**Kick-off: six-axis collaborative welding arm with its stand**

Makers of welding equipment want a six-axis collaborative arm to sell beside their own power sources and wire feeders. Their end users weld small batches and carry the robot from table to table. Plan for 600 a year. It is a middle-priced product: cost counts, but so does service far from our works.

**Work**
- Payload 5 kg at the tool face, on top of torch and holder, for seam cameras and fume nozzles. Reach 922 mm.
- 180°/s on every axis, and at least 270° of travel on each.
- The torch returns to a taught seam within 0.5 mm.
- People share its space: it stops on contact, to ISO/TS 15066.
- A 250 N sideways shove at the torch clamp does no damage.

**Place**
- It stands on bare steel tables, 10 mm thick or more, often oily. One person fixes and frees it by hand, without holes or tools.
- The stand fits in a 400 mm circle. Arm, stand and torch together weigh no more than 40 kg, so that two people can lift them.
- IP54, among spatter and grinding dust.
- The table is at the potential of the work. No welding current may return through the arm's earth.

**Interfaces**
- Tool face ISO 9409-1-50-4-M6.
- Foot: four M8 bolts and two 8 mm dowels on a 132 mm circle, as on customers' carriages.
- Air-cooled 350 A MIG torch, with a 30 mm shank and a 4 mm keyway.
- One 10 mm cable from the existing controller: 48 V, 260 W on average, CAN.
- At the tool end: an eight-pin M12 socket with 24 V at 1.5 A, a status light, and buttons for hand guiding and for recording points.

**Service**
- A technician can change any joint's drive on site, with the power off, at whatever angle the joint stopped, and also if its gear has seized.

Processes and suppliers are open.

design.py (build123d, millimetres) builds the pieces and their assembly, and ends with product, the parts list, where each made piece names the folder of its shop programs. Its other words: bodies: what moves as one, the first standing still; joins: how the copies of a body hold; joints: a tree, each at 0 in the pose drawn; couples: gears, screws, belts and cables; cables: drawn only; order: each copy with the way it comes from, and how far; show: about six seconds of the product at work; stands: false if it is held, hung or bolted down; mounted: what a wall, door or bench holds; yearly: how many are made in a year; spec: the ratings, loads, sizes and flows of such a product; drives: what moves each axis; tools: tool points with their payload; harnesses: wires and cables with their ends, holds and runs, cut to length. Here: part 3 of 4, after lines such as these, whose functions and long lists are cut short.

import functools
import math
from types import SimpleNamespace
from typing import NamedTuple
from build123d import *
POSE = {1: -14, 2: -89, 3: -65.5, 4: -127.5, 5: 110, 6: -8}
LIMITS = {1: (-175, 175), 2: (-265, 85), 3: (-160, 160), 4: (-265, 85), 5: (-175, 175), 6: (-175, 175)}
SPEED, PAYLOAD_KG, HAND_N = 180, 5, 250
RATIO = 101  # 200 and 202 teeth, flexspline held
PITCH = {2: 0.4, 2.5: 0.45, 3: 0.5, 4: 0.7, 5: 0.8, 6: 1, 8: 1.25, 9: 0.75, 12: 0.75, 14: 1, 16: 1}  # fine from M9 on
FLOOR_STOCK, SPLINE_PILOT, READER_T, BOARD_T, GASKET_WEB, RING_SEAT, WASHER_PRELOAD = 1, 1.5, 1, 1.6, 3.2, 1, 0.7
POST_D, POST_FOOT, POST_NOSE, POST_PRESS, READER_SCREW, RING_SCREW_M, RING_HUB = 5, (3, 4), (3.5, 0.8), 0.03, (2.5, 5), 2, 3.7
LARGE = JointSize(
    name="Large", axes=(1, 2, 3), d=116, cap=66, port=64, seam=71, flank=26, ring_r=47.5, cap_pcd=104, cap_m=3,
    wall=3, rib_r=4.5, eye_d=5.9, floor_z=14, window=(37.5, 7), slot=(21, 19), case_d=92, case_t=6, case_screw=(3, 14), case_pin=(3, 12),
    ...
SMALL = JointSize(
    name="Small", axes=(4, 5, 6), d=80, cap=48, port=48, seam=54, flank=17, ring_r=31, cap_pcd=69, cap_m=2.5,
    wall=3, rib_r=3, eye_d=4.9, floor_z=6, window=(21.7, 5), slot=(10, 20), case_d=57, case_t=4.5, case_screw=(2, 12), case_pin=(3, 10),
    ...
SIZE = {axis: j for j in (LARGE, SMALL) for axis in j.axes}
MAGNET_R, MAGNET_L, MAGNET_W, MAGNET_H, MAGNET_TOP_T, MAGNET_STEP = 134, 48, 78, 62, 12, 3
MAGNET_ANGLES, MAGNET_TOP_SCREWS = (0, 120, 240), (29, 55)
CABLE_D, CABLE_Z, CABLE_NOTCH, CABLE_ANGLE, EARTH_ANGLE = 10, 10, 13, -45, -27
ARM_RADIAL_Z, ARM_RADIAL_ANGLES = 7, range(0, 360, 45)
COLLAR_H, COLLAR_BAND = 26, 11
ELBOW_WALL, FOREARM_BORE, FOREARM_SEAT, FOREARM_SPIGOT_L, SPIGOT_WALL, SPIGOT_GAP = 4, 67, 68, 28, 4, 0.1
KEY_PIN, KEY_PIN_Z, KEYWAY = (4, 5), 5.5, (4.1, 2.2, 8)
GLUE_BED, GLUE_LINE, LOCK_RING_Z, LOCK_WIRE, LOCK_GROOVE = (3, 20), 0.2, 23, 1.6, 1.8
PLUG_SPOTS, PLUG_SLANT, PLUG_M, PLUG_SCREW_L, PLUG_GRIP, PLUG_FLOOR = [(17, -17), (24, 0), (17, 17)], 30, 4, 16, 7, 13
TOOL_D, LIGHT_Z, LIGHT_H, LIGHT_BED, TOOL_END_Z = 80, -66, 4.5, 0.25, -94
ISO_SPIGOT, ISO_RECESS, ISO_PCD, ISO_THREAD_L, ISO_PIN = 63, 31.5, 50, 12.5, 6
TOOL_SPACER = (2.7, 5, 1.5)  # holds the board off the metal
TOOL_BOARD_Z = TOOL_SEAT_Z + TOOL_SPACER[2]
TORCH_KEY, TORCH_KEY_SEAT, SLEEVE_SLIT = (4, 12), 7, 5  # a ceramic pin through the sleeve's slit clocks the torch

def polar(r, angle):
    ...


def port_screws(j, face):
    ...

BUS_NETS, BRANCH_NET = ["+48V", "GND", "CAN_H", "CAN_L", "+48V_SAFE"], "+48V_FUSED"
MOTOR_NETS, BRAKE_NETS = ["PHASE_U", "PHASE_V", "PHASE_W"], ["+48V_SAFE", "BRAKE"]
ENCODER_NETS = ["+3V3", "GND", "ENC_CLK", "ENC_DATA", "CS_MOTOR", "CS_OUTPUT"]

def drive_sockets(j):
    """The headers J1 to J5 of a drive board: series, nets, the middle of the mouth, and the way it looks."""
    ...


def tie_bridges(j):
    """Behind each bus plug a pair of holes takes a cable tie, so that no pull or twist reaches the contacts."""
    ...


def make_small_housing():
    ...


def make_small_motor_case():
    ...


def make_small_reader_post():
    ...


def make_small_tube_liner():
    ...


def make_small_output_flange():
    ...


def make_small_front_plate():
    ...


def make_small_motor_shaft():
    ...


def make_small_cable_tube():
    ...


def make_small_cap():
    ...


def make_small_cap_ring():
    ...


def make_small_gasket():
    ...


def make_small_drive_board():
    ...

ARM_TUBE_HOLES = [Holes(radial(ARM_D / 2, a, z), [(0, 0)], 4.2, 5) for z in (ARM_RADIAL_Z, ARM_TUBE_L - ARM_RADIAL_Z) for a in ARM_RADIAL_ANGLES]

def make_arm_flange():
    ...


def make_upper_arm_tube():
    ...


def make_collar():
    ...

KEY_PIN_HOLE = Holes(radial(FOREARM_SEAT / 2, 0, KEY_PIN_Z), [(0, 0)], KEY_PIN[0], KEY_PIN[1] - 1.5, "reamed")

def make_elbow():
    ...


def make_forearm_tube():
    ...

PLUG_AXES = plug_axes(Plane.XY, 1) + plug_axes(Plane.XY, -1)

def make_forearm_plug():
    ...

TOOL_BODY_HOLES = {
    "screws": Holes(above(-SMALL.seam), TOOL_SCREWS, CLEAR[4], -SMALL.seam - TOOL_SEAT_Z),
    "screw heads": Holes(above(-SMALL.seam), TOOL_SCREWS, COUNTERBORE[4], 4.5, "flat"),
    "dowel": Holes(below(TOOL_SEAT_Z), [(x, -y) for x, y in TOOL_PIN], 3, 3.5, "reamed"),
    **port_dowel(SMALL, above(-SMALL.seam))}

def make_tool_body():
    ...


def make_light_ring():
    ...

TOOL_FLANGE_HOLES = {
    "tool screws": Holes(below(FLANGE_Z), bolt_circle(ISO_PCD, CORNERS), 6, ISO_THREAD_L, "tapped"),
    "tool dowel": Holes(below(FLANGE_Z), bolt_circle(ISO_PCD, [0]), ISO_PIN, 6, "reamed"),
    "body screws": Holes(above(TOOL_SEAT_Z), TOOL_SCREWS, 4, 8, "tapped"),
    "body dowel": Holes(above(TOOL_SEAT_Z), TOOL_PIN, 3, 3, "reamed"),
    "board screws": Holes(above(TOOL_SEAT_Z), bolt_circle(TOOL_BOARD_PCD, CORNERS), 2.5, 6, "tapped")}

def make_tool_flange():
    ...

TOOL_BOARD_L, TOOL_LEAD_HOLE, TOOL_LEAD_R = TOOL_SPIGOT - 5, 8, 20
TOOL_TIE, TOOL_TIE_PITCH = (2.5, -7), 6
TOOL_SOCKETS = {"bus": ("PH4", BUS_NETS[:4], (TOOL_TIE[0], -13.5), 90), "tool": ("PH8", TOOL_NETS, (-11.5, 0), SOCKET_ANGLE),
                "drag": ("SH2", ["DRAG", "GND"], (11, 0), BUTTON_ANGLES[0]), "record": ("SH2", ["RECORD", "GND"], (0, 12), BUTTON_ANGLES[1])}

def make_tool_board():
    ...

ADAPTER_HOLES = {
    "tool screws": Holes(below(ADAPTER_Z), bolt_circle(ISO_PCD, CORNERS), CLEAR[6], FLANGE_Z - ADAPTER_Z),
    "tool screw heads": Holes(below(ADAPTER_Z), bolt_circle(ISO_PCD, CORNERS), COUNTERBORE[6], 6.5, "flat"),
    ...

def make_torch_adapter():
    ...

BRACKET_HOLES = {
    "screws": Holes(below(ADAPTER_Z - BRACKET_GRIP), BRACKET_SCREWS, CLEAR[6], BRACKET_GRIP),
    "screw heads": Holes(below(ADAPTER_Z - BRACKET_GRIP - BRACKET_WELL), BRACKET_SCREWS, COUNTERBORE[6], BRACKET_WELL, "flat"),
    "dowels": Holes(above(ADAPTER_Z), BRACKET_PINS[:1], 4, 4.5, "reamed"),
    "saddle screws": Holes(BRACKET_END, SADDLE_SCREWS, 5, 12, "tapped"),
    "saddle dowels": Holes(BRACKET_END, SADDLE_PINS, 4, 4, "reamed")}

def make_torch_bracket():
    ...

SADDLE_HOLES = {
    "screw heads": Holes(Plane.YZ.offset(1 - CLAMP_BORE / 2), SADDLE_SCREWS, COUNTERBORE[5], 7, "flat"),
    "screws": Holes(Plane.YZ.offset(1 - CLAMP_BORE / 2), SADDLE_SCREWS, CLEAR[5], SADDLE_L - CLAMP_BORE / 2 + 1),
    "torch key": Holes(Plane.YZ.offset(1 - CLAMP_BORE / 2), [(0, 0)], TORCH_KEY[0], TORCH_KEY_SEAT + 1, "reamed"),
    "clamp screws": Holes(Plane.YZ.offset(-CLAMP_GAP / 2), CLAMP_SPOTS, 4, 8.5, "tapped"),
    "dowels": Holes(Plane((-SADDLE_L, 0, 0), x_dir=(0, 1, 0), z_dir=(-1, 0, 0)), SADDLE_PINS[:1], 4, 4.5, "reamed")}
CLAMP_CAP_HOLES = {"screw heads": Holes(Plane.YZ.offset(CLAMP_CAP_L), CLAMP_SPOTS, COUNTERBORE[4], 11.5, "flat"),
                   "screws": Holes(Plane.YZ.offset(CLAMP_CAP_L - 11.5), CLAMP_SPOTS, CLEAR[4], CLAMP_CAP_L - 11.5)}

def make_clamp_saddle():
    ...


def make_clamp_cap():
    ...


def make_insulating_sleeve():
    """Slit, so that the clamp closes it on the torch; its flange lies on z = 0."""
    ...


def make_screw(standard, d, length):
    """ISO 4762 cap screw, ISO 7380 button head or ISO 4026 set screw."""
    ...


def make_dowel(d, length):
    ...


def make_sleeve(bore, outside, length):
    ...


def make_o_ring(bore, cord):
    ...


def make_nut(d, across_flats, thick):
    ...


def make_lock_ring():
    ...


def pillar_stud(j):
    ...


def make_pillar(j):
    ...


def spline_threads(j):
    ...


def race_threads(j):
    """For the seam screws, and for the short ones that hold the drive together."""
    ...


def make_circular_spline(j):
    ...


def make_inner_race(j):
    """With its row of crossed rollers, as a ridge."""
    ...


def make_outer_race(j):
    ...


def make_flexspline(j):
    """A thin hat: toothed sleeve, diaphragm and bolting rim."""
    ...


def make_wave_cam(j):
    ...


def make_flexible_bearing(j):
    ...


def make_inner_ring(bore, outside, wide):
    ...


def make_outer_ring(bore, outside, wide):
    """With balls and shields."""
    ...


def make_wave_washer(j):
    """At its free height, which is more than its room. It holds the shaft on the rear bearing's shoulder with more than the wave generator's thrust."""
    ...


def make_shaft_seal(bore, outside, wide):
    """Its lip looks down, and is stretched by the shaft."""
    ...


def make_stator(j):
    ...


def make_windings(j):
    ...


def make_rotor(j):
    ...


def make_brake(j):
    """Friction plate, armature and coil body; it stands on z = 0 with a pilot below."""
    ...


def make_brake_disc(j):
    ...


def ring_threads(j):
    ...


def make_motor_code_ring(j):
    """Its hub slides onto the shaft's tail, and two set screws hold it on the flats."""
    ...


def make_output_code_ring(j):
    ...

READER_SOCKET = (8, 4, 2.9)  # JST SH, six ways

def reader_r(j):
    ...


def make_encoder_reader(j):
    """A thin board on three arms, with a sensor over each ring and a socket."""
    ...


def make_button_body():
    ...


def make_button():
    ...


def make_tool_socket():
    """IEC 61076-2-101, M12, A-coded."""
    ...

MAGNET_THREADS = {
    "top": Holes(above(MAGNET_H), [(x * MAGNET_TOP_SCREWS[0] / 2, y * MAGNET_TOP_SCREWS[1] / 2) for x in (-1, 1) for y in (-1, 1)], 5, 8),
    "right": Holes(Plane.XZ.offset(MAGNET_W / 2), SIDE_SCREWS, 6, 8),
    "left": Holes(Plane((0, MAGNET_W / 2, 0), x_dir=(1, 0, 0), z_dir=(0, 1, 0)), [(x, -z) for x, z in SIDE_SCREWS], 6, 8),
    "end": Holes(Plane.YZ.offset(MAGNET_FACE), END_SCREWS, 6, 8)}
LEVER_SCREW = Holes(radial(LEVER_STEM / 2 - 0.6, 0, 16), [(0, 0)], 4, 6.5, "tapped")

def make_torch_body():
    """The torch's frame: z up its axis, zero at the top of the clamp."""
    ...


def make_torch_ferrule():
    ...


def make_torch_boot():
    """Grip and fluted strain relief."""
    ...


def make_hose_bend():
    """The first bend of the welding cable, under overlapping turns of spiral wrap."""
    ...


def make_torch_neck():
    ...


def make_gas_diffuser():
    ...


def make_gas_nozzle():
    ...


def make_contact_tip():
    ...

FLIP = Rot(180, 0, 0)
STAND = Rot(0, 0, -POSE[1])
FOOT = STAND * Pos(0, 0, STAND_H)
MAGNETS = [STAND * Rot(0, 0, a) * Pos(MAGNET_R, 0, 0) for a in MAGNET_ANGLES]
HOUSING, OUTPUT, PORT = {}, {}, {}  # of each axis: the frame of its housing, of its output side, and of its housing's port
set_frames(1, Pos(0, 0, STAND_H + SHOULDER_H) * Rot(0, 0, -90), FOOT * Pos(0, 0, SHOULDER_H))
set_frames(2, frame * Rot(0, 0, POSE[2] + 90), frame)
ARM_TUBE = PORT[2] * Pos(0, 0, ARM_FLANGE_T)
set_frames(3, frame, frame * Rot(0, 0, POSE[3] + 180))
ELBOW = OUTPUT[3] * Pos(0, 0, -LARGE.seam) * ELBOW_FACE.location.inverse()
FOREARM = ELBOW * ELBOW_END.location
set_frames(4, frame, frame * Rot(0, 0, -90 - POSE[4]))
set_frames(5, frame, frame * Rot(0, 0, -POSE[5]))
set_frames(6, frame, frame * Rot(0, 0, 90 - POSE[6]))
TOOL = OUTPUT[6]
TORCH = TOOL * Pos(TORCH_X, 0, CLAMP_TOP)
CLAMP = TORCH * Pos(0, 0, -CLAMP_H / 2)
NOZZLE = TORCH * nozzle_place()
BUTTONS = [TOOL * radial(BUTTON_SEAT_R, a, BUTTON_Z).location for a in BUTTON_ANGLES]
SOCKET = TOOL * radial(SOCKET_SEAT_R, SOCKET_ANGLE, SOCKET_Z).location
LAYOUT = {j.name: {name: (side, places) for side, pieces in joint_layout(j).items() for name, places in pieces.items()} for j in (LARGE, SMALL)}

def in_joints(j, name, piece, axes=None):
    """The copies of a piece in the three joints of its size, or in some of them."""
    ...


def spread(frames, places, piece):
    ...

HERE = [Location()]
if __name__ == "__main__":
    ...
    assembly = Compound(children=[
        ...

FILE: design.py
        *in_joints(LARGE, "ring nut", make_nut(LARGE.nut_m, LARGE.nut_af, LARGE.nut_t)),  # Large ring nut
        *in_joints(LARGE, "plate O-ring", make_o_ring(*LARGE.hat_ring)),  # Large plate O-ring
        *in_joints(LARGE, "flange O-ring", make_o_ring(*LARGE.spline_ring)),  # Large flange O-ring
        *in_joints(LARGE, "case dowel", make_dowel(*LARGE.case_pin)),  # Large case dowel
        *in_joints(LARGE, "port dowel", make_dowel(*LARGE.dowel[:2])),  # Large port dowel
        *in_joints(LARGE, "port screw", make_screw("ISO4762", LARGE.port_m, LARGE.port_l)),  # Large port screw
        *in_joints(LARGE, "spline screw", make_screw("ISO4762", LARGE.gear_m, LARGE.spline_l)),  # Large spline screw
        *in_joints(LARGE, "seam screw", make_screw("ISO4762", LARGE.gear_m, LARGE.gear_screw_l)),  # Large seam screw
        *in_joints(LARGE, "cam screw", make_screw("ISO4762", LARGE.cam_m, LARGE.cam_screw_l)),  # Large cam screw
        *in_joints(LARGE, "case screw", make_screw("ISO4762", *LARGE.case_screw)),  # Large case screw
        *in_joints(LARGE, "ring screw", make_screw("ISO4026", RING_SCREW_M, LARGE.ring_screw_l)),  # Large ring screw
        *in_joints(LARGE, "reader screw", make_screw("ISO7380", *READER_SCREW)),  # Large reader screw
        *in_joints(LARGE, "brake screw", make_screw("ISO4762", LARGE.brake_m, LARGE.brake_screw_l)),  # Large brake screw
        *in_joints(LARGE, "board screw", make_screw("ISO4762", LARGE.pillar_m, 6)),  # Large board screw
        *in_joints(LARGE, "cap screw", make_screw("ISO7380", LARGE.cap_m, 8)),  # Large cap screw
        *in_joints(SMALL, "housing", make_small_housing()),  # Small housing
        *in_joints(SMALL, "motor case", make_small_motor_case()),  # Small motor case
        *in_joints(SMALL, "reader post", make_small_reader_post()),  # Small reader post
        *in_joints(SMALL, "tube liner", make_small_tube_liner()),  # Small tube liner
        *in_joints(SMALL, "output flange", make_small_output_flange()),  # Small output flange
        *in_joints(SMALL, "front plate", make_small_front_plate()),  # Small front plate
        *in_joints(SMALL, "motor shaft", make_small_motor_shaft()),  # Small motor shaft
        *in_joints(SMALL, "cable tube", make_small_cable_tube()),  # Small cable tube
        *in_joints(SMALL, "cap", make_small_cap()),  # Small cap
        *in_joints(SMALL, "cap ring", make_small_cap_ring()),  # Small cap ring
        *in_joints(SMALL, "gasket", make_small_gasket()),  # Small gasket
        *in_joints(SMALL, "drive board", make_small_drive_board()),  # Small drive board
        *in_joints(SMALL, "stator", make_stator(SMALL)),  # Small stator
        *in_joints(SMALL, "windings", make_windings(SMALL)),  # Small windings
        *in_joints(SMALL, "rotor", make_rotor(SMALL)),  # Small rotor
        *in_joints(SMALL, "flexspline", make_flexspline(SMALL)),  # Small flexspline
        *in_joints(SMALL, "circular spline", make_circular_spline(SMALL)),  # Small circular spline
        *in_joints(SMALL, "inner race", make_inner_race(SMALL)),  # Small inner race
        *in_joints(SMALL, "outer race", make_outer_race(SMALL)),  # Small outer race
        *in_joints(SMALL, "flexible bearing", make_flexible_bearing(SMALL)),  # Small flexible bearing
        *in_joints(SMALL, "wave washer", make_wave_washer(SMALL)),  # Small wave washer
        *in_joints(SMALL, "brake", make_brake(SMALL)),  # Small brake
        *in_joints(SMALL, "brake disc", make_brake_disc(SMALL)),  # Small brake disc
        *in_joints(SMALL, "encoder reader", make_encoder_reader(SMALL)),  # Small encoder reader
        *in_joints(SMALL, "pillar", make_pillar(SMALL)),  # Small pillar
        *in_joints(SMALL, "wave generator", make_wave_cam(SMALL)),  # Small wave generator
        *in_joints(SMALL, "motor encoder ring", make_motor_code_ring(SMALL)),  # Small motor encoder ring
        *in_joints(SMALL, "output encoder ring", make_output_code_ring(SMALL)),  # Small output encoder ring
        *in_joints(SMALL, "front inner ring", make_inner_ring(*SMALL.front)),  # Small front inner ring
        *in_joints(SMALL, "front outer ring", make_outer_ring(*SMALL.front)),  # Small front outer ring
        *in_joints(SMALL, "rear inner ring", make_inner_ring(*SMALL.rear)),  # Small rear inner ring
        *in_joints(SMALL, "rear outer ring", make_outer_ring(*SMALL.rear)),  # Small rear outer ring
        *in_joints(SMALL, "shaft seal", make_shaft_seal(*SMALL.seal)),  # Small shaft seal
        *in_joints(SMALL, "race seal", make_shaft_seal(*SMALL.race_seal)),  # Small race seal
        *in_joints(SMALL, "gap seal", make_shaft_seal(*SMALL.gap_seal)),  # Small gap seal
        *in_joints(SMALL, "tube seal", make_shaft_seal(*SMALL.tube_seal)),  # Small tube seal
        *in_joints(SMALL, "tube inner ring", make_inner_ring(*SMALL.guide)),  # Small tube inner ring
        *in_joints(SMALL, "tube outer ring", make_outer_ring(*SMALL.guide)),  # Small tube outer ring
        *in_joints(SMALL, "ring nut", make_nut(SMALL.nut_m, SMALL.nut_af, SMALL.nut_t)),  # Small ring nut
        *in_joints(SMALL, "plate O-ring", make_o_ring(*SMALL.hat_ring)),  # Small plate O-ring
        *in_joints(SMALL, "flange O-ring", make_o_ring(*SMALL.spline_ring)),  # Small flange O-ring
        *in_joints(SMALL, "case dowel", make_dowel(*SMALL.case_pin)),  # Small case dowel
        *in_joints(SMALL, "port dowel", make_dowel(*SMALL.dowel[:2])),  # Small port dowel
        *in_joints(SMALL, "port screw", make_screw("ISO4762", SMALL.port_m, SMALL.port_l)),  # Small port screw
        *in_joints(SMALL, "spline screw", make_screw("ISO4762", SMALL.gear_m, SMALL.spline_l)),  # Small spline screw
        *in_joints(SMALL, "seam screw", make_screw("ISO4762", SMALL.gear_m, SMALL.gear_screw_l)),  # Small seam screw
        *in_joints(SMALL, "cam screw", make_screw("ISO4762", SMALL.cam_m, SMALL.cam_screw_l)),  # Small cam screw
        *in_joints(SMALL, "case screw", make_screw("ISO4762", *SMALL.case_screw)),  # Small case screw
        *in_joints(SMALL, "ring screw", make_screw("ISO4026", RING_SCREW_M, SMALL.ring_screw_l)),  # Small ring screw
        *in_joints(SMALL, "reader screw", make_screw("ISO7380", *READER_SCREW)),  # Small reader screw
        *in_joints(SMALL, "brake screw", make_screw("ISO4762", SMALL.brake_m, SMALL.brake_screw_l)),  # Small brake screw
        *in_joints(SMALL, "board screw", make_screw("ISO4762", SMALL.pillar_m, 6)),  # Small board screw
        *in_joints(SMALL, "cap screw", make_screw("ISO7380", SMALL.cap_m, 8)),  # Small cap screw
        *spread([PORT[2], PORT[3]], HERE, make_arm_flange()),  # Arm flange
        *spread([PORT[2], PORT[3]], [Pos(-LARGE.dowel[2], 0, -LARGE.dowel[1] / 2)], make_dowel(*LARGE.dowel[:2])),  # Arm dowel
        *spread([PORT[2], PORT[3]], port_screws(LARGE, Plane.XY), make_screw("ISO4762", LARGE.port_m, LARGE.port_l)),  # Arm screw
        ARM_TUBE * make_upper_arm_tube(),  # Upper arm tube-1
        *spread([ARM_TUBE], [holes.places()[0] for holes in ARM_TUBE_HOLES], make_screw("ISO7380", 4, 10)),  # Tube screw
        *spread([PORT[2], PORT[3]], HERE, make_collar()),  # Collar
        ELBOW * make_elbow(),  # Elbow-1
        FOREARM * make_forearm_tube(),  # Forearm tube-1
        PORT[4] * make_forearm_plug(),  # Forearm plug-1
        *spread([FOREARM, PORT[4]], KEY_PIN_HOLE.places(-KEY_PIN_HOLE.depth), make_dowel(*KEY_PIN)),  # Key pin
        *spread([FOREARM, PORT[4]], [Pos(0, 0, LOCK_RING_Z)], make_lock_ring()),  # Lock ring
        PORT[4] * Pos(-SMALL.dowel[2], 0, -SMALL.dowel[1] / 2) * make_dowel(*SMALL.dowel[:2]),  # Plug dowel-1
        *spread([PORT[4]], [axis * Pos(0, 0, PLUG_GRIP) for axis in PLUG_AXES], make_screw("ISO4762", PLUG_M, PLUG_SCREW_L)),  # Plug screw
        TOOL * make_tool_body(),  # Tool body-1
        TOOL * Pos(0, 0, LIGHT_Z - LIGHT_H) * make_light_ring(),  # Light ring-1
        TOOL * make_tool_flange(),  # Tool flange-1
        TOOL * Pos(0, 0, TOOL_BOARD_Z) * make_tool_board(),  # Tool board-1
        *spread([TOOL], TOOL_FLANGE_HOLES["board screws"].places(), make_sleeve(*TOOL_SPACER)),  # Tool board spacer
        *spread([TOOL], TOOL_FLANGE_HOLES["board screws"].places(TOOL_SPACER[2] + BOARD_T), make_screw("ISO4762", 2.5, 8)),  # Tool board screw
        *spread([TOOL], TOOL_BODY_HOLES["screw heads"].places(-4.5), make_screw("ISO4762", 4, 20)),  # Tool body screw
        TOOL * TOOL_FLANGE_HOLES["body dowel"].places(-3)[0] * make_dowel(3, 6),  # Tool body dowel-1
        *spread(BUTTONS, HERE, make_button_body()),  # Button body
        *spread(BUTTONS, HERE, make_button()),  # Button
        SOCKET * make_tool_socket(),  # Tool socket-1
        TOOL * make_torch_adapter(),  # Torch adapter-1
        TOOL * ADAPTER_HOLES["tool dowel"].places()[0] * FLIP * make_dowel(ISO_PIN, 26),  # Adapter dowel-1
        *spread([TOOL], ADAPTER_HOLES["tool screw heads"].places(-6.5), make_screw("ISO4762", 6, 25)),  # Adapter screw
        TOOL * make_torch_bracket(),  # Torch bracket-1

        *spread([TOOL], ADAPTER_HOLES["bracket dowels"].places(-4) + BRACKET_HOLES["saddle dowels"].places(-4), make_dowel(4, 8)),  # Bracket dowel
        *spread([TOOL], BRACKET_HOLES["screws"].places(), make_screw("ISO4762", 6, 16)),  # Bracket screw
        CLAMP * make_clamp_saddle(),  # Clamp saddle-1
        *spread([CLAMP], SADDLE_HOLES["screw heads"].places(-7), make_screw("ISO4762", 5, 16)),  # Saddle screw
        CLAMP * SADDLE_HOLES["torch key"].places(-TORCH_KEY_SEAT - 1)[0] * make_dowel(*TORCH_KEY),  # Torch key-1
        CLAMP * make_clamp_cap(),  # Clamp cap-1
        *spread([CLAMP], CLAMP_CAP_HOLES["screws"].places(), make_screw("ISO4762", 4, 20)),  # Clamp screw
        TORCH * make_insulating_sleeve(),  # Insulating sleeve-1
        TORCH * make_torch_body(),  # Torch body-1
        TORCH * make_torch_ferrule(),  # Torch ferrule-1
        TORCH * make_torch_boot(),  # Torch boot-1
        TORCH * make_hose_bend(),  # Hose bend-1
        TORCH * make_torch_neck(),  # Torch neck-1
        NOZZLE * make_gas_diffuser(),  # Gas diffuser-1
        NOZZLE * make_gas_nozzle(),  # Gas nozzle-1
        NOZZLE * make_contact_tip(),  # Contact tip-1
    ])


# ---------------------------------------------------------------- pieces

WHITE, RED, GREY = "#e2dfd5", "#d8402c", "#8b8e91"
WROUGHT, CAST, SILVER = "aluminium 6061-T6", "aluminium A356", "anodised aluminium"


def made(name, material, finish, **more):
    return {name: {"folder": name.lower().replace(" ", "_"), "material": material, "finish": finish, **more}}


def unit(bought, *parts):
    """The pieces of one bought unit, each as name, material, finish, grams and, if it has any, threads."""
    return {name: {"bought": bought, "material": material, "finish": finish, "grams": grams, **({"threads": threads[0]} if threads else {})}
            for name, material, finish, grams, *threads in parts}


def thread(male, d, z0, z1):
    return {"male": male, "d": d, "pitch": PITCH[d], "from": [0, 0, z0], "to": [0, 0, z1]}


def brake_pieces(j, name, torque, watts, grams):
    return unit(f"spring-applied brake, slim, {torque} N m, 48 V {watts} W, {j.brake_d} x {j.brake_l}",
                (f"{name} brake", "mild steel S235", "zinc steel", grams[0]), (f"{name} brake disc", "steel with linings", "black linings", grams[1]))


def joint_pieces(j):
    n = j.name

    def either(large, small):
        return large if j is LARGE else small

    def bearing(end, number, size, grams):
        return unit("ball bearing {} ZZ, {} x {} x {}".format(number, *size), (f"{n} {end} inner ring", "bearing steel", "ground steel", 0.35 * grams),
                    (f"{n} {end} outer ring", "bearing steel", "ground steel", 0.65 * grams))

    pieces = {
        **made(f"{n} housing", CAST, f"{WHITE} paint"),
        **made(f"{n} motor case", WROUGHT, SILVER),
        **made(f"{n} reader post", "stainless steel 303", "stainless steel"),
        **made(f"{n} tube liner", "PTFE", "white plastic", set=True),
        **made(f"{n} output flange", "aluminium 7075-T6", SILVER),
        **made(f"{n} front plate", WROUGHT, "aluminium"),
        **made(f"{n} motor shaft", "alloy steel 42CrMo4", "bright steel"),
        **made(f"{n} cable tube", "alloy steel 42CrMo4", "bright steel"),
        **made(f"{n} cap", "PC-ABS V0", f"{WHITE} plastic"),
        **made(f"{n} cap ring", "aluminium 5052-H32", f"{RED} paint"),
        **made(f"{n} gasket", "foam", "grey rubber"),
        **made(f"{n} drive board", "FR4", "green"),
        **unit(either("frameless torque motor 85 x 13, bore 51, 1.4 N m, 48 V, wound for 3100 rpm", "frameless torque motor 50 x 8, bore 26, 0.25 N m, 48 V"),
               (f"{n} stator", "laminated silicon steel", "steel", either(164, 40)), (f"{n} windings", "copper, potted", "copper", either(168, 43)),
               (f"{n} rotor", "steel ring with neodymium magnets", "nickel", either(120, 33))),
        # The reducer is ordered with threads in its outer race; its teeth and rollers are drawn smooth
        **unit(f"strain wave reducer, hat type {j.gear} with crossed roller bearing, 100 to 1, {j.rated} N m",
               (f"{n} flexspline", "alloy steel", "bright steel", either(105, 37)),
               (f"{n} circular spline", "ductile iron", "grey steel", either(165, 45), spline_threads(j).threads()),
               (f"{n} inner race", "bearing steel", "ground steel", either(435, 115)),
               (f"{n} outer race", "bearing steel", "ground steel", either(505, 155), [t for holes in race_threads(j) for t in holes.threads()]),
               (f"{n} race seal", "rubber NBR", "black rubber", either(7, 2.5)),
               (f"{n} wave generator", "alloy steel", "bright steel", either(85, 16)), (f"{n} flexible bearing", "bearing steel", "ground steel", either(65, 14))),
        **brake_pieces(j, n, either(2, 0.3), either(9, 5), either((260, 25), (66, 7))),
        **unit(f"dual magnetic ring encoder {j.code_d[1]} and {j.code_d[0]}, absolute {either(19, 18)} bit, SSI, 3.3 V, motor ring on a set-screw hub",
               (f"{n} motor encoder ring", "steel with a magnetic track", "black steel", either(45, 14), [t for hole in ring_threads(j) for t in hole.threads()]),
               (f"{n} output encoder ring", "steel with a magnetic track", "black steel", either(9, 2)), (f"{n} encoder reader", "FR4", "blue plastic", either(6, 3))),
        **bearing("front", either(6807, 6704), j.front, either(29, 6)),
        **bearing("rear", either(6806, 6704), j.rear, either(25, 6)),
        **bearing("tube", either(6703, 6700), j.guide, either(4, 2)),
        **unit("rotary shaft seal {} x {} x {}, type A, nbr".format(*j.seal), (f"{n} shaft seal", "rubber NBR", "black rubber", either(11, 3))),
        **unit("rotary shaft seal {} x {} x {}, without spring, nbr".format(*j.tube_seal), (f"{n} tube seal", "rubber NBR", "black rubber", either(1, 0.5))),
        **unit("dust lip seal {} x {} x {}, without spring, nbr".format(*j.gap_seal), (f"{n} gap seal", "rubber NBR", "black rubber", either(4.5, 3.5))),
        **unit(f"thin panel nut M{j.nut_m}x{PITCH[j.nut_m]}, hexagon {j.nut_af}, {j.nut_t} thick, brass",
               (f"{n} ring nut", "brass", "brass", either(2.4, 0.7), [thread(False, j.nut_m, 0, j.nut_t)])),
        # At peak torque the wave generator's thrust is 126 N in the large joint and 40 N in the small
        **unit(f"wave spring washer {j.front[1] - 0.4} x {j.washer[0]} x {j.washer[1]}, {j.waves} waves, {either(180, 50)} N",
               (f"{n} wave washer", "spring steel", "bright steel", either(1.5, 0.3))),
        **unit(f"male-female hexagon standoff M{j.pillar_m} x {j.pillar_l} + {pillar_stud(j):g}, brass",
               (f"{n} pillar", "brass", "brass", either(5.9, 4.1), [thread(True, j.pillar_m, 0, -pillar_stud(j)), thread(False, j.pillar_m, j.pillar_l, j.pillar_l - 7)])),
        f"{n} plate O-ring": {"bought": "ORING {}x{}".format(*j.hat_ring), "material": "rubber NBR"},
        f"{n} flange O-ring": {"bought": "ORING {}x{}".format(*j.spline_ring), "material": "rubber NBR"},
        f"{n} case dowel": {"bought": "ISO2338 {}x{}".format(*j.case_pin)},
        f"{n} port dowel": {"bought": "ISO2338 {}x{}".format(*j.dowel)},
        f"{n} port screw": {"bought": f"ISO4762 M{j.port_m}x{j.port_l}"},
        f"{n} spline screw": {"bought": f"ISO4762 M{j.gear_m}x{j.spline_l}"},
        f"{n} seam screw": {"bought": f"ISO4762 M{j.gear_m}x{j.gear_screw_l}"},
        f"{n} cam screw": {"bought": f"ISO4762 M{j.cam_m}x{j.cam_screw_l}"},
        f"{n} case screw": {"bought": "ISO4762 M{}x{}".format(*j.case_screw)},
        f"{n} ring screw": {"bought": f"ISO4026 M{RING_SCREW_M}x{j.ring_screw_l}"},
        f"{n} reader screw": {"bought": "ISO7380 M{}x{}".format(*READER_SCREW)},
        f"{n} brake screw": {"bought": f"ISO4762 M{j.brake_m}x{j.brake_screw_l}"},
        f"{n} board screw": {"bought": f"ISO4762 M{j.pillar_m}x6"},
        f"{n} cap screw": {"bought": f"ISO7380 M{j.cap_m}x8", "finish": "stainless steel"}}
    pieces[f"{n} wave washer"]["flexible"] = True
    return pieces


# Every screw but those of caps and earth takes medium threadlocker, and the ports take flange sealant; neither is listed as a join
STANDARD_PARTS = {
    "Foot washer": "ISO7089 M8", "Foot nut": "ISO4032 M8", "Cable clamp screw": "ISO4762 M4x16", "Arm dowel": "ISO2338 4x8", "Arm screw": "ISO4762 M4x14",
    "Tube screw": "ISO7380 M4x10", "Key pin": "ISO2338 4x5", "Plug dowel": "ISO2338 3x6", "Plug screw": "ISO4762 M4x16",
    "Tool board screw": "ISO4762 M2.5x8", "Tool body screw": "ISO4762 M4x20", "Tool body dowel": "ISO2338 3x6", "Adapter dowel": "ISO2338 6x26",
    "Adapter screw": "ISO4762 M6x25", "Bracket dowel": "ISO2338 4x8", "Bracket screw": "ISO4762 M6x16", "Saddle screw": "ISO4762 M5x16"}
STAINLESS_PARTS = {"Magnet top screw": "ISO4762 M5x12", "Side screw": "ISO4762 M6x10", "End screw": "ISO7380 M6x10", "Earth screw": "ISO4762 M4x8",
                   "Earth washer": "ISO7089 M4", "Lever screw": "ISO7380 M4x6", "Clamp screw": "ISO4762 M4x20"}
PIECES = {
    **made("Top plate", "mild steel S235", "blackened steel"),
    **made("Side plate", "mild steel S235", "blackened steel"),
    **made("End plate", "mild steel S235", "blackened steel"),
    **unit("switchable permanent magnet 78 x 48, 2.7 kN on 10 mm steel, with a lever that latches on and off",
           ("Magnet body", "steel with neodymium magnets", "blackened steel", 1600, [t for holes in MAGNET_THREADS.values() for t in holes.threads()]),
           ("Magnet top", "aluminium", "#e8bb12 paint", 105), ("Magnet bush", "acetal (POM)", "black plastic", 1),
           ("Magnet lever", "aluminium", "#b9bbb9 paint", 80, LEVER_SCREW.threads())),
    **unit("slide-in cable grommet for a 10 mm cable, EPDM", ("Grommet", "rubber EPDM", "black rubber", 2)),
    **made("Insulating plate", "phenolic laminate", "#2a221d plastic"),
    **unit("flanged insulating bush for M8, 8.2 x 10, flange 18 x 2, glass epoxy", ("Insulating bush", "glass epoxy laminate G10", "#2a221d plastic", 1.3)),
    **unit("ceramic dowel pin 8 x 18, zirconia", ("Foot dowel", "zirconia ceramic", "white plastic", 5.4)),
    **made("Foot", CAST, f"{WHITE} paint"),
    **made("Cable clamp", WROUGHT, "aluminium"),
    **joint_pieces(LARGE),
    **brake_pieces(LARGE, "Base", 1, 9, (260, 25)),  # 101 N m at the joint; the magnets hold 190 N m against turning on oiled steel
    **joint_pieces(SMALL),
    **made("Arm flange", WROUGHT, "aluminium"),
    **made("Upper arm tube", WROUGHT, f"{WHITE} paint"),
    **made("Collar", "TPE", f"{GREY} plastic"),
    **made("Elbow", CAST, f"{WHITE} paint"),
    **made("Forearm tube", WROUGHT, f"{WHITE} paint"),
    **made("Forearm plug", WROUGHT, "aluminium"),
    "Lock ring": {"bought": f"round wire snap ring for a bore {FOREARM_SEAT}, wire {LOCK_WIRE}", "material": "spring steel", "finish": "bright steel", "grams": 3.2, "flexible": True},
    **made("Tool body", WROUGHT, SILVER),
    **made("Light ring", "PC", "#eef0e2 plastic"),
    **made("Tool flange", WROUGHT, SILVER),
    **made("Tool board", "FR4", "green"),
    **unit("round spacer M2.5 x {2}, bore {0}, outside {1}, nylon".format(*TOOL_SPACER), ("Tool board spacer", "PA6", "white plastic", 0.03)),
    **unit("panel push button 12 mm, short, momentary, flush, with leads", ("Button body", "stainless steel 304", "stainless steel", 5, [thread(True, 12, 0, -7)]),
           ("Button", "stainless steel 304", "black steel", 1)),
    **unit("circular connector M12 A, 8 pins, panel socket with M14 x 1 thread and leads, 30 V, 2 A", ("Tool socket", "brass, nickel plated", "nickel", 13, [thread(True, 14, 0, -7)])),
    **made("Torch adapter", WROUGHT, SILVER),
    **made("Torch bracket", WROUGHT, SILVER),
    **made("Clamp saddle", WROUGHT, SILVER),
    **made("Clamp cap", WROUGHT, SILVER),
    **made("Insulating sleeve", "acetal (POM)", "black plastic"),
    **unit("ceramic dowel pin {} x {}, zirconia".format(*TORCH_KEY), ("Torch key", "zirconia ceramic", "white plastic", 0.9)),
    **unit("MIG robot welding torch 350 A, air cooled, with its spiral-wrapped cable",
           ("Torch body", "brass in PA6-GF30", "#24272c plastic", 330), ("Torch ferrule", "stainless steel 304", "stainless steel", 35),
           ("Torch boot", "copper cable in PA6", "#2b3038 plastic", 260), ("Hose bend", "copper cable in PE wrap", "#2b3038 plastic", 75),
           ("Torch neck", "copper alloy, sleeved", "#141517 plastic", 330), ("Gas diffuser", "brass", "brass", 35),
           ("Gas nozzle", "copper, plated", "#4a4744 paint", 50), ("Contact tip", "copper", "copper", 11)),
    **{name: {"bought": size} for name, size in STANDARD_PARTS.items()},
    **{name: {"bought": size, "finish": "stainless steel"} for name, size in STAINLESS_PARTS.items()},
    "Foot bolt": {"bought": "ISO4762 M8x50", "finish": "blackened steel"}}


# ---------------------------------------------------------------- bodies, joints and joins

def copies(name, count=1, first=1):
    return [f"{name}-{k}" for k in range(first, first + count)]


def piece_name(axis, name):
    """The base lifts nothing, and has a lighter brake than shoulder and elbow."""
    return f"{'Base' if axis == 1 and name in ('brake', 'brake disc') else SIZE[axis].name} {name}"


def of_axis(axis, *names):
    """The copies of these joint pieces in one axis."""
    found = []
    for name in names:
        piece, count = piece_name(axis, name), len(LAYOUT[SIZE[axis].name][name][1])
        found += copies(piece, count, count * [piece_name(earlier, name) for earlier in range(1, axis)].count(piece) + 1)
    return found


def one(axis, name):
    return of_axis(axis, name)[0]


def side_of(axis, side):
    return of_axis(axis, *[name for name, (carrier, _) in LAYOUT[SIZE[axis].name].items() if carrier == side])


def point(frame, x=0, y=0, z=0):
    return list((frame * Pos(x, y, z)).position)


def way(frame, x=0, y=0, z=0):
    return list(((frame * Pos(x, y, z)).position - frame.position).normalized())


AXES = {1: "base", 2: "shoulder", 3: "elbow", 4: "wrist 1", 5: "wrist 2", 6: "wrist 3"}
LINKS = ["stand", "shoulder link", "upper arm", "forearm", "first wrist link", "second wrist link", "tool end"]
TORCH_PARTS = ["Torch body-1", "Torch ferrule-1", "Torch boot-1", "Hose bend-1"]
NECK_PARTS = ["Torch neck-1", "Gas diffuser-1", "Gas nozzle-1", "Contact tip-1"]
BODIES = {
    "stand": ["Top plate-1", "Foot-1", *side_of(1, "output")],
    "shoulder link": side_of(1, "housing") + side_of(2, "output"),
    "upper arm": [*side_of(2, "housing"), *side_of(3, "housing"), "Upper arm tube-1", *copies("Arm flange", 2), *copies("Arm dowel", 2),
                  *copies("Arm screw", 2 * LARGE.port_n), *copies("Tube screw", len(ARM_TUBE_HOLES)), *copies("Collar", 2)],
    "forearm": [*side_of(3, "output"), *side_of(4, "housing"), "Elbow-1", "Forearm tube-1", "Forearm plug-1", *copies("Key pin", 2), *copies("Lock ring", 2),
                "Plug dowel-1", *copies("Plug screw", 6)],
    "first wrist link": side_of(4, "output") + side_of(5, "housing"),
    "second wrist link": side_of(5, "output") + side_of(6, "housing"),
    "tool end": [*side_of(6, "output"), "Tool body-1", "Light ring-1", "Tool flange-1", "Tool board-1", *copies("Tool board screw", 4), *copies("Tool body screw", 4),
                 "Tool body dowel-1", *copies("Button body", 2), "Tool socket-1", "Torch adapter-1", "Adapter dowel-1", *copies("Adapter screw", 4),
                 "Torch bracket-1", *copies("Bracket dowel", 4), *copies("Bracket screw", 3), "Clamp saddle-1", *copies("Saddle screw", 2), "Clamp cap-1",
                 *copies("Clamp screw", 4), *copies("Tool board spacer", 4), "Torch key-1", "Insulating sleeve-1", *TORCH_PARTS, *NECK_PARTS],
    **{f"{name} rotor": side_of(axis, "rotor") for axis, name in AXES.items()},
    **{f"lever {k}": [f"Magnet lever-{k}", f"Lever screw-{k}"] for k in (1, 2, 3)},
    "drag button": ["Button-1"], "record button": ["Button-2"]}

JOINTS, COUPLES, DRIVES, JOINS = [], [], [], []
for axis, name in AXES.items():
    j, frame = SIZE[axis], HOUSING[axis]
    along = way(frame, z=1 if axis <= 3 else -1)
    housing_moves = axis <= 2  # J1 and J2 stand on their outputs
    JOINTS += [{"name": name, "type": "hinge", "on": LINKS[axis - 1], "moves": LINKS[axis], "at": point(frame, z=-j.seam), "axis": along,
                "range": [limit - POSE[axis] for limit in LIMITS[axis]]},
               {"name": f"{name} motor", "type": "hinge", "on": LINKS[axis if housing_moves else axis - 1], "moves": f"{name} rotor", "at": point(frame), "axis": along}]
    COUPLES.append({"follows": f"{name} motor", "drive": name, "ratio": -RATIO if housing_moves else RATIO,
                    "between": of_axis(axis, "flexible bearing", "circular spline"), "unit": True})
    # rated is the reducer's rating for life at 2000 rpm, and peak its limit for starts and stops
    DRIVES.append({"joint": name, "by": of_axis(axis, "stator", "rotor"), "rated": j.rated, "peak": j.peak, "speed": SPEED, "brake": True})
    # Dowels are m6 in H7, a light drive rather than a press, and are shut in at both ends
    JOINS += [[*of_axis(axis, a, b), kind] for a, b, kind in (
        ("stator", "motor case", "glue"), ("rotor", "motor shaft", "glue"), ("case dowel", "motor case", "press"),
        ("front inner ring", "motor shaft", "press"), ("rear inner ring", "motor shaft", "press"), ("tube outer ring", "motor shaft", "glue"),
        ("tube seal", "motor shaft", "press"), ("gap seal", "housing", "press"),
        ("shaft seal", "front plate", "press"), ("cable tube", "output flange", "glue"), ("port dowel", "output flange", "press"))]
    JOINS += [[post, one(axis, "motor case"), "press"] for post in of_axis(axis, "reader post")]
# A magnet is on at 0 and off at 180; it latches at both.
JOINTS += [{"name": f"magnet {k}", "type": "hinge", "on": "stand", "moves": f"lever {k}", "at": point(frame, z=MAGNET_H), "axis": [0, 0, 1], "range": [0, 180],
            "holds_by": [f"Magnet lever-{k}", f"Magnet body-{k}"]} for k, frame in enumerate(MAGNETS, 1)]
JOINTS += [{"name": name, "type": "slide", "on": "tool end", "moves": f"{name} button", "at": point(frame), "axis": way(frame, z=-1), "range": [0, 1.5]}
           for name, frame in zip(("drag", "record"), BUTTONS)]
JOINS += [
    *[[plate, "Top plate-1", "weld"] for plate in copies("Side plate", 3)],  # MIG fillets from below
    *[[f"Magnet bush-{k}", f"Magnet top-{k}", "press"] for k in (1, 2, 3)],
    ["Grommet-1", "Foot-1", "glue"],  # bedded in sealant
    *[[pin, "Top plate-1", "glue"] for pin in copies("Foot dowel", 2)],
    *[[f"Arm dowel-{k}", f"Arm flange-{k}", "press"] for k in (1, 2)],
    *[[flange, "Upper arm tube-1", "glue"] for flange in copies("Arm flange", 2)],
    ["Elbow-1", "Forearm tube-1", "glue"], ["Forearm plug-1", "Forearm tube-1", "glue"],  # cold-curing structural epoxy on etched and primed faces
    ["Key pin-1", "Elbow-1", "press"], ["Key pin-2", "Forearm plug-1", "press"], ["Plug dowel-1", "Small housing-1", "press"],
    ["Light ring-1", "Tool flange-1", "glue"], ["Light ring-1", "Tool body-1", "glue"],  # bedded in clear silicone
    ["Tool body dowel-1", "Tool flange-1", "press"], ["Adapter dowel-1", "Torch adapter-1", "press"], ["Torch key-1", "Clamp saddle-1", "press"],
    *[[pin, "Torch adapter-1", "press"] for pin in copies("Bracket dowel", 2)],
    *[[pin, "Torch bracket-1", "press"] for pin in copies("Bracket dowel", 2, 3)]]


# ---------------------------------------------------------------- order of assembly

def put(names, frame=None, travel=0, x=0, y=0, z=0, **more):
    step = {"put": [names] if isinstance(names, str) else names, **more}
    return {**step, "from": way(frame, x, y, z), "travel": travel} if travel else step


def group(name, *steps):
    return {"group": name, "steps": list(steps)}


def from_mouth(axis, *names):
    return put(of_axis(axis, *names), HOUSING[axis], 130, z=-1)


def from_cap(axis, *names):
    return put(of_axis(axis, *names), HOUSING[axis], 130, z=1)


def drive(axis):
    """Motor, gear, brake and encoders: built, greased, run and calibrated on the bench. The cable tube's bond cures while its bearing centres it."""
    name, frame = AXES[axis], HOUSING[axis]
    return [
        group(f"{name} shaft", put(of_axis(axis, "motor shaft")), from_cap(axis, "rotor"), from_cap(axis, "tube seal"), from_cap(axis, "tube inner ring", "tube outer ring"),
              from_cap(axis, "rear inner ring", "rear outer ring"), from_mouth(axis, "front inner ring", "front outer ring")),
        group(f"{name} flange", put(of_axis(axis, "output flange")), from_mouth(axis, "port dowel"), from_cap(axis, "flange O-ring")),
        group(f"{name} tube", put(of_axis(axis, "cable tube")), from_cap(axis, "tube liner")),
        group(f"{name} drive", put(of_axis(axis, "motor case")), from_cap(axis, "reader post"), from_mouth(axis, "case dowel"), from_mouth(axis, "stator", "windings"),
              put(f"@{name} shaft", frame, 130, z=-1), *[from_mouth(axis, piece) for piece in ("wave washer", "front plate", "shaft seal", "plate O-ring")],
              from_mouth(axis, "circular spline", "inner race", "outer race", "race seal", "flexspline"), from_cap(axis, "case screw"),
              from_mouth(axis, "wave generator", "flexible bearing"), from_mouth(axis, "cam screw"), put(f"@{name} tube", frame, 130, z=-1),
              put(f"@{name} flange", frame, 40, z=-1), from_mouth(axis, "spline screw"), from_cap(axis, "brake", "brake disc"),
              from_cap(axis, "brake screw"), from_cap(axis, "motor encoder ring"), *one_by_one(axis, "ring screw"),
              *[from_cap(axis, piece) for piece in ("output encoder ring", "ring nut", "encoder reader", "reader screw")])]


def along_own_axes(names, frame, places, travel=30, **more):
    return [put(name, frame * place, travel, z=1, **more) for name, place in zip(names, places)]


def one_by_one(axis, name):
    side, places = LAYOUT[SIZE[axis].name][name]
    return along_own_axes(of_axis(axis, name), (OUTPUT if side == "output" else HOUSING)[axis], places)


def bolt_drive(axis):
    """The bare drive goes onto the link that its output carries, while no housing hides the port screws."""
    return [put(f"@{AXES[axis]} drive", HOUSING[axis], 40, z=1), *one_by_one(axis, "port screw")]


def close_seam(axis, link):
    """Housing and drive slide together, and are screwed from under the cap. They part the same way, without power and at any angle of the joint."""
    return [put(link, HOUSING[axis], 130, z=1 if axis <= 2 else -1), *[from_cap(axis, piece) for piece in ("seam screw", "pillar", "drive board", "board screw")]]


def flanged_housing(k):
    port = PORT[k + 1]
    return [group(f"arm flange {k}", put(f"Arm flange-{k}"), put(f"Arm dowel-{k}", port, 15, z=-1)),
            group(f"{AXES[k + 1]} housing", put(one(k + 1, "housing")), from_mouth(k + 1, "gap seal"), put(f"@arm flange {k}", port, 30, z=1),
                  *along_own_axes(copies("Arm screw", LARGE.port_n, (k - 1) * LARGE.port_n + 1), port, port_screws(LARGE, Plane.XY)))]


def tube_screw(n):
    """The collar waits further along the tube until the screws under it are in."""
    k = n // len(ARM_RADIAL_ANGLES) + 1
    return put(f"Tube screw-{n + 1}", ARM_TUBE * ARM_TUBE_HOLES[n].places()[0], 20, z=1, aside={f"Collar-{k}": [2 * COLLAR_H * v for v in way(PORT[k + 1], z=1)]})


ORDER = [
    put("Top plate-1"),
    *[put(f"Side plate-{k}", STAND * Rot(0, 0, a + 60), 30, x=1) for k, a in enumerate(MAGNET_ANGLES, 1)],
    *[step for k, frame in enumerate(MAGNETS) for step in (
        put([f"Magnet {part}-{k + 1}" for part in ("body", "top", "bush", "lever")], frame, 70, x=1), put(f"Lever screw-{k + 1}", frame, 15, x=1),
        put(copies("Magnet top screw", 4, 4 * k + 1), frame, 80, z=1),
        put(copies("Side screw", 4, 8 * k + 1), frame, 15, y=-1), put(copies("Side screw", 4, 8 * k + 5), frame, 15, y=1),
        put(f"End plate-{k + 1}", frame, 20, x=1), put(copies("End screw", 2, 2 * k + 1), frame, 20, x=1))],
    *[step for axis in AXES for step in drive(axis)],
    put(copies("Foot dowel", 2), FOOT, 20, z=1), put("Insulating plate-1", FOOT, 30, z=1),
    group("foot", put("Foot-1"), put("Grommet-1", FOOT, 30, z=-1), put("Cable clamp-1", FOOT, 30, z=-1), put(copies("Cable clamp screw", 2), FOOT, 30, z=-1),
          put(copies("Earth washer", 2), FOOT, 30, z=-1), put(copies("Earth screw", 2), FOOT, 30, z=-1),
          put("Earth washer-3", FOOT * Rot(0, 0, EARTH_ANGLE), 10, x=1), put("Earth screw-3", FOOT * Rot(0, 0, EARTH_ANGLE), 15, x=1), *bolt_drive(1)),
    put("@foot", FOOT, 60, z=1), put(copies("Foot bolt", 4), FOOT, 100, z=1),
    *[put(copies(name, 4), FOOT, 25, z=-1) for name in ("Insulating bush", "Foot washer", "Foot nut")],
    *[group(LINKS[axis], put(one(housed, "housing")), from_mouth(housed, "gap seal"), *bolt_drive(carried)) for axis, housed, carried in ((1, 1, 2), (4, 5, 4), (5, 6, 5))],
    *flanged_housing(1), *flanged_housing(2),
    group("upper arm", put("Upper arm tube-1"), *[put(f"Collar-{k}", PORT[k + 1], 40, z=-1) for k in (1, 2)],
          *[put(f"@{AXES[axis]} housing", PORT[axis], 50, z=-1) for axis in (2, 3)], *map(tube_screw, range(len(ARM_TUBE_HOLES)))),
    group("plug with ring", put("Forearm plug-1"), put("Key pin-2", PORT[4], 15, x=1), put("Lock ring-2", PORT[4], 15, z=1)),
    group("elbow with ring", put("Elbow-1"), put("Key pin-1", FOREARM, 15, x=1), put("Lock ring-1", FOREARM, 15, z=1)),
    group("wrist 1 housing", put(one(4, "housing")), from_mouth(4, "gap seal"), put("Plug dowel-1", PORT[4], 10, z=1)),
    group("forearm", put("Forearm tube-1"), put("@plug with ring", FOREARM, 40, z=1), put("@elbow with ring", FOREARM, 40, z=-1),
          put("@wrist 1 housing", FOREARM, 20, z=1), *along_own_axes(copies("Plug screw", len(PLUG_AXES)), PORT[4], PLUG_AXES, 90), *bolt_drive(3)),
    group("tool end", put("Tool flange-1"), *[put([f"Button body-{k}", f"Button-{k}"], frame, 20, z=1) for k, frame in enumerate(BUTTONS, 1)],
          put("Tool socket-1", SOCKET, 20, z=1),
          *[put(names, TOOL, 40, z=1) for names in ("Tool body dowel-1", copies("Tool board spacer", 4), "Tool board-1", copies("Tool board screw", 4),
                                                    "Light ring-1", "Tool body-1", copies("Tool body screw", 4))], *bolt_drive(6)),
    *[step for axis in AXES for step in close_seam(axis, f"@{LINKS[axis]}")],
    *[put(of_axis(axis, name), HOUSING[axis], 20, z=1) for axis in AXES for name in ("gasket", "cap", "cap ring", "cap screw")],
    group("adapter", put("Torch adapter-1"), put("Adapter dowel-1", TOOL, 35, z=-1)),
    *[put(names, TOOL, 35, z=-1) for names in ("@adapter", copies("Adapter screw", 4), copies("Bracket dowel", 2), "Torch bracket-1", copies("Bracket screw", 3))],
    *[put(names, TOOL, 40, x=1) for names in (copies("Bracket dowel", 2, 3), "Clamp saddle-1", copies("Saddle screw", 2), "Torch key-1")],
    group("torch", put(TORCH_PARTS), put("Insulating sleeve-1", TORCH, 60, z=-1), put(NECK_PARTS, TORCH, 30, z=-1)),
    *[put(names, TOOL, 50, x=1) for names in ("@torch", "Clamp cap-1", copies("Clamp screw", 4))]]


#
# Rails   +48V, 5.4 A on average and 6.5 A at peak: from the controller's supply and 10 A fuse to the elbow, in AWG16 and 10 A plugs;
#         behind the elbow board's 5 A fuse to the wrists (3.5 A at most), in AWG22 and 6 A plugs; behind the last wrist's 1.5 A fuse to the tool board
#         +48V_SAFE, 1 A: from the controller's safety relay and 1.5 A fuse, on a core of its own; nothing else feeds brakes or gate drivers
#         12 V (gate drivers, from +48V_SAFE) and 3.3 V (logic, encoders), 0.6 A each: made on each drive board
#         24 V (tool socket, 1.5 A behind an electronic breaker that trips above 1.7 A; light) and 3.3 V, 0.6 A: made on the tool board
#         Braking energy goes back to the controller's resistor, on the arm's side of the contactors; the drives clamp at 87 V and bear 100 V, the tool board 65 V
# Earth   a core of the base cable, and the drain of its screen, on lugs in the foot; foot and torch are insulated from the welding circuit
# Motors  J1-J3 9 A, 15 A at peak, on a 15 A plug; J4-J6 2 A, 3.5 A at peak, on a 6 A plug: the bridge of the joint's board, at J3, harness "... motor"
# Brakes  48 V, 0.19 A and 0.1 A: switch Q7 of the joint's board, header J4, harness "... brake"; they close without power
# Motor and output encoders: SSI, header J5 of the joint's board, harness "... encoder"
# Drag and record buttons: headers J3 and J4 of the tool board; tool socket: its header J2
# Bus     CAN at 1 Mbit/s, ended on the tool board: a screened 120 ohm pair in the base cable, and a twisted pair cable in each "Link ...",
#         which has no screen so that it bears the joints' twist
# Stop    the button is on the controller's button box: the drives ramp down, and after 0.5 s its two channels open +48V_SAFE and the
#         contactors of +48V. Gates and brakes then have no supply, whatever the motors feed back; the controller stands apart and is left out

BUS_COLOURS = ["red", "black", "yellow", "green", "orange"]
LINK_AMPS = {0: 5.4, 1: 5, 2: 4.2, 3: 3.5, 4: 2.6, 5: 1.8, 6: 0.9}  # behind the controller and behind each joint
SAFE_AMPS = {0: 1, 1: 0.8, 2: 0.6, 3: 0.4, 4: 0.25, 5: 0.12}
LINK_GAUGES = {0: (16, 22), 1: (16, 22), 2: (16, 22), 3: (22, 22), 4: (22, 26), 5: (22, 26), 6: (24, 26)}  # AWG of the power pair and of the rest
CAN_PAIRS = {22: (0.34, 2.3), 26: (0.14, 1.8)}  # mm2 of a core, and the pair across


def board_end(axis, name, **more):
    return {"board": one(axis, "drive board"), "ref": f"J{list(drive_sockets(SIZE[axis])).index(name) + 1}", **more}


def wires(nets, first, second, size, colours, amps, cover="silicone"):
    """amps: one current for all, or one for each net."""
    return [[net, f"{first}.{k}", f"{second}.{k}", f"{size} {colour} {cover}", amps[k - 1] if isinstance(amps, list) else amps]
            for k, (net, colour) in enumerate(zip(nets, colours), 1)]


def bus(axis, first, second):
    """Loose supply wires, each of which twists by itself, and CAN's twisted pair; all fine strands in PTFE. Wrists and tool start at a fused pin."""
    power, thin = LINK_GAUGES[axis]
    supply = {1: (power, LINK_AMPS[axis]), 2: (power, LINK_AMPS[axis]), **({5: (thin, SAFE_AMPS[axis])} if axis in SAFE_AMPS else {})}
    rows = [[BUS_NETS[k - 1], f"{first}.{k}", f"{second}.{k}", f"AWG{gauge} {BUS_COLOURS[k - 1]} PTFE flex", amps] for k, (gauge, amps) in supply.items()]
    if axis in (LARGE.axes[-1], SMALL.axes[-1]):
        rows[0][:2] = f"{BRANCH_NET}>{BUS_NETS[0]}", f"{first}.{len(BUS_NETS) + 1}"
    area, d = CAN_PAIRS[thin]
    pair = {"kind": f"2x{area} twisted pair, PTFE flex, torsion robot cable", "d": d, "from": first, "to": second,
            "cores": [[BUS_NETS[k - 1], str(k), str(k), BUS_COLOURS[k - 1], 0.05] for k in (3, 4)]}
    return {"wires": rows, "cables": [pair]}


def rim_r(j):
    """The middle of the gap between board and housing."""
    return (j.board_r + j.room_r) / 2


def joint_harnesses(axis):
    j, frame, name, after = SIZE[axis], HOUSING[axis], AXES[axis].capitalize(), of_axis(axis, "board screw")[-1]
    large, top, rim = j is LARGE, j.board_z + BOARD_T, rim_r(j)
    brake_z, reader_z = j.floor_z + 8, j.reader_z + READER_T + READER_SOCKET[2] / 2
    lengths, sockets = LEAD_LENGTHS[j.name], drive_sockets(j)
    round_rim = [(*polar(rim, 58), j.board_z), (31, 39, top + 3)] if large else [(*polar(rim, 64), j.board_z), (19, 26, top + 3)]
    return [
        {"name": f"{name} motor", "after": after,
         "ends": {"motor": {"on": one(axis, "windings"), "by": "lead", "at": point(frame, 0, j.window[0], j.stack_top + j.winding), "out": way(frame, z=1),
                            "row": way(frame, x=1), "pitch": 2.1 if large else 1.4},
                  "drive": board_end(axis, "motor", fitted_in_place=True)},
         "runs": [["motor", lengths["motor"], point(frame, 0, j.window[0], j.floor_z + 1), *[point(frame, *spot) for spot in round_rim], "drive"]],
         "wires": wires(MOTOR_NETS, "motor", "drive", "AWG16" if large else "AWG24", ["brown", "white", "blue"], 9 if large else 2, "PTFE")},
        {"name": f"{name} brake", "after": after,
         "ends": {"brake": {"on": one(axis, "brake"), "by": "lead", "at": point(frame, 0, -j.brake_d / 2, brake_z), "out": way(frame, y=-1), "row": way(frame, x=1), "pitch": 1.2},
                  "drive": board_end(axis, "brake")},
         "runs": [["brake", lengths["brake"], point(frame, sockets["brake"][2][0], -rim, j.board_z - 2), "drive"]],
         "wires": wires(BRAKE_NETS, "brake", "drive", "AWG28", ["red", "grey"], 0.2)},
        {"name": f"{name} encoder", "after": after,
         "ends": {"reader": {"on": one(axis, "encoder reader"), "by": "JST SH 6", "at": point(frame, 0, -reader_r(j), reader_z), "out": way(frame, y=-1),
                             "row": way(frame, x=-1), "after": one(axis, "encoder reader")},
                  "drive": board_end(axis, "encoder")},
         "runs": [["reader", lengths["encoder"], point(frame, sockets["encoder"][2][0], -rim - 0.5, j.board_z), "drive"]],
         "wires": wires(ENCODER_NETS, "reader", "drive", "AWG30", ["red", "black", "yellow", "green", "white", "blue"], 0.05)}]


def by_tube(axis):
    """From the board's rim in a flat loop beside its header, which leaves slack to plug it, then straight down the cable tube and out of the output flange."""
    j = SIZE[axis]
    aside, crest = j.loop[0], j.board_z + BOARD_T + j.loop[1]
    spots = [(3 - j.board_r, aside, crest - 3), (-j.board_r / 2, aside, crest), (-4, 3, crest - 3), (0, 0, j.tube_top), (0, 0, -j.seam / 2), (0, 0, -j.seam)]
    return [point(HOUSING[axis], *spot) for spot in spots]


def by_port(axis):
    """From the board round its rim, along the slot and out of the port."""
    j = SIZE[axis]
    deep = j.port - j.slot[1] + 6
    return [point(HOUSING[axis], x, 0, z) for x, z in ((rim_r(j), j.board_z - 2), (deep, j.floor_z + 2), (j.port - 4, 0))]


def tie(axis, socket, **more):
    j, frame = SIZE[axis], HOUSING[axis]
    return {"tie": one(axis, "drive board"), "at": point(frame, *tie_bridges(j)[socket], j.board_z + BOARD_T + j.plug_z), "along": way(frame, x=1), **more}


def tie_to_plug(axis, socket):
    j = SIZE[axis]
    return round(math.dist(tie_bridges(j)[socket], drive_sockets(j)[socket][2]) - j.plug_l + TIE_SLACK, 1)


def with_board(axis):
    return {"after": of_axis(axis, "board screw")[-1]}


def link(axis, first, second, points):
    """The bus from one joint's board to the next. It is threaded through its drive's cable tube on the bench, gets its second plug there and stays with
    the drive: one plug passes the board's opening, the other the next housing's port. It is tied with the joint in the middle of its travel."""
    if axis < 6:
        far_end = board_end(axis + 1, second, fitted_in_place=second == "tube", **with_board(axis + 1))
        far_tie, tail = tie(axis + 1, second, **with_board(axis + 1)), tie_to_plug(axis + 1, second)
    else:
        far_end, tail = {"board": "Tool board-1", "ref": "J1"}, LEAD_LENGTHS["Tool"]["bus"]
        far_tie = {"tie": "Tool board-1", "at": point(TOOL, *TOOL_TIE, TOOL_BOARD_Z + BOARD_T + 2.4), "along": way(TOOL, y=1)}
    return {"name": f"Link {axis}", "after": {2: f"Tube screw-{len(ARM_TUBE_HOLES)}", 6: "Tool board screw-4"}.get(axis, of_axis(axis, "port screw")[-1]),
            "ends": {"near": board_end(axis, first, fitted_in_place=first == "tube", **with_board(axis)), "far": far_end},
            "holds": {"near tie": tie(axis, first, **with_board(axis)), "far tie": far_tie},
            "runs": [["near", tie_to_plug(axis, first), "near tie"], {"via": ["near tie", LINK_LENGTHS[axis], *points, "far tie"], "cover": "braid"},
                     ["far tie", tail, "far"]],
            **bus(axis, "near", "far")}


def tool_leads(name, on, frame, length, socket, size, colours, amps):
    _, nets, _, angle = TOOL_SOCKETS[socket]
    return {"name": name, "after": "Tool board screw-4",
            "ends": {"part": {"on": on, "by": "lead", "at": point(frame, z=-length), "out": way(frame, z=-1), "row": way(frame, y=1), "pitch": 1.2},
                     "board": {"board": "Tool board-1", "ref": f"J{list(TOOL_SOCKETS).index(socket) + 1}", "fitted_in_place": True}},
            "runs": [["part", LEAD_LENGTHS["Tool"][socket], point(TOOL, *polar(TOOL_LEAD_R, angle), TOOL_BOARD_Z - 1), "board"]],
            "wires": wires(nets, "part", "board", size, colours, amps)}


LEAD_LENGTHS = {"Large": {"motor": 78, "brake": 38, "encoder": 32}, "Small": {"motor": 57, "brake": 32, "encoder": 23},
                "Tool": {"drag": 19.5, "record": 18.5, "tool": 22.5, "bus": 4.2}}
LINK_LENGTHS, TIE_SLACK = {0: 270, 1: 248, 2: 425, 3: 636, 4: 186, 5: 186, 6: 155}, 0.1  # between the ties, and behind them
OUTLET = FOOT * Rot(0, 0, CABLE_ANGLE) * Pos(0, 0, CABLE_Z)
FOOT_PLUG, FOOT_PLUG_AT = "Mini-Fit 2x3", (-22, 0, 14)  # the base cable parts from the first drive here
BREAKOUT = 42  # the cores part this far behind the clamp, which so grips the jacket

BASE_CORES = [("+48V", "red", LINK_AMPS[0]), ("GND", "black", LINK_AMPS[0]), ("CAN_H", "yellow 0.34 mm2", 0.05), ("CAN_L", "green 0.34 mm2", 0.05),
              ("+48V_SAFE", "orange 0.34 mm2", SAFE_AMPS[0]), ("PE", "green-yellow", 0), ("SCREEN", "grey 0.34 mm2", 0)]
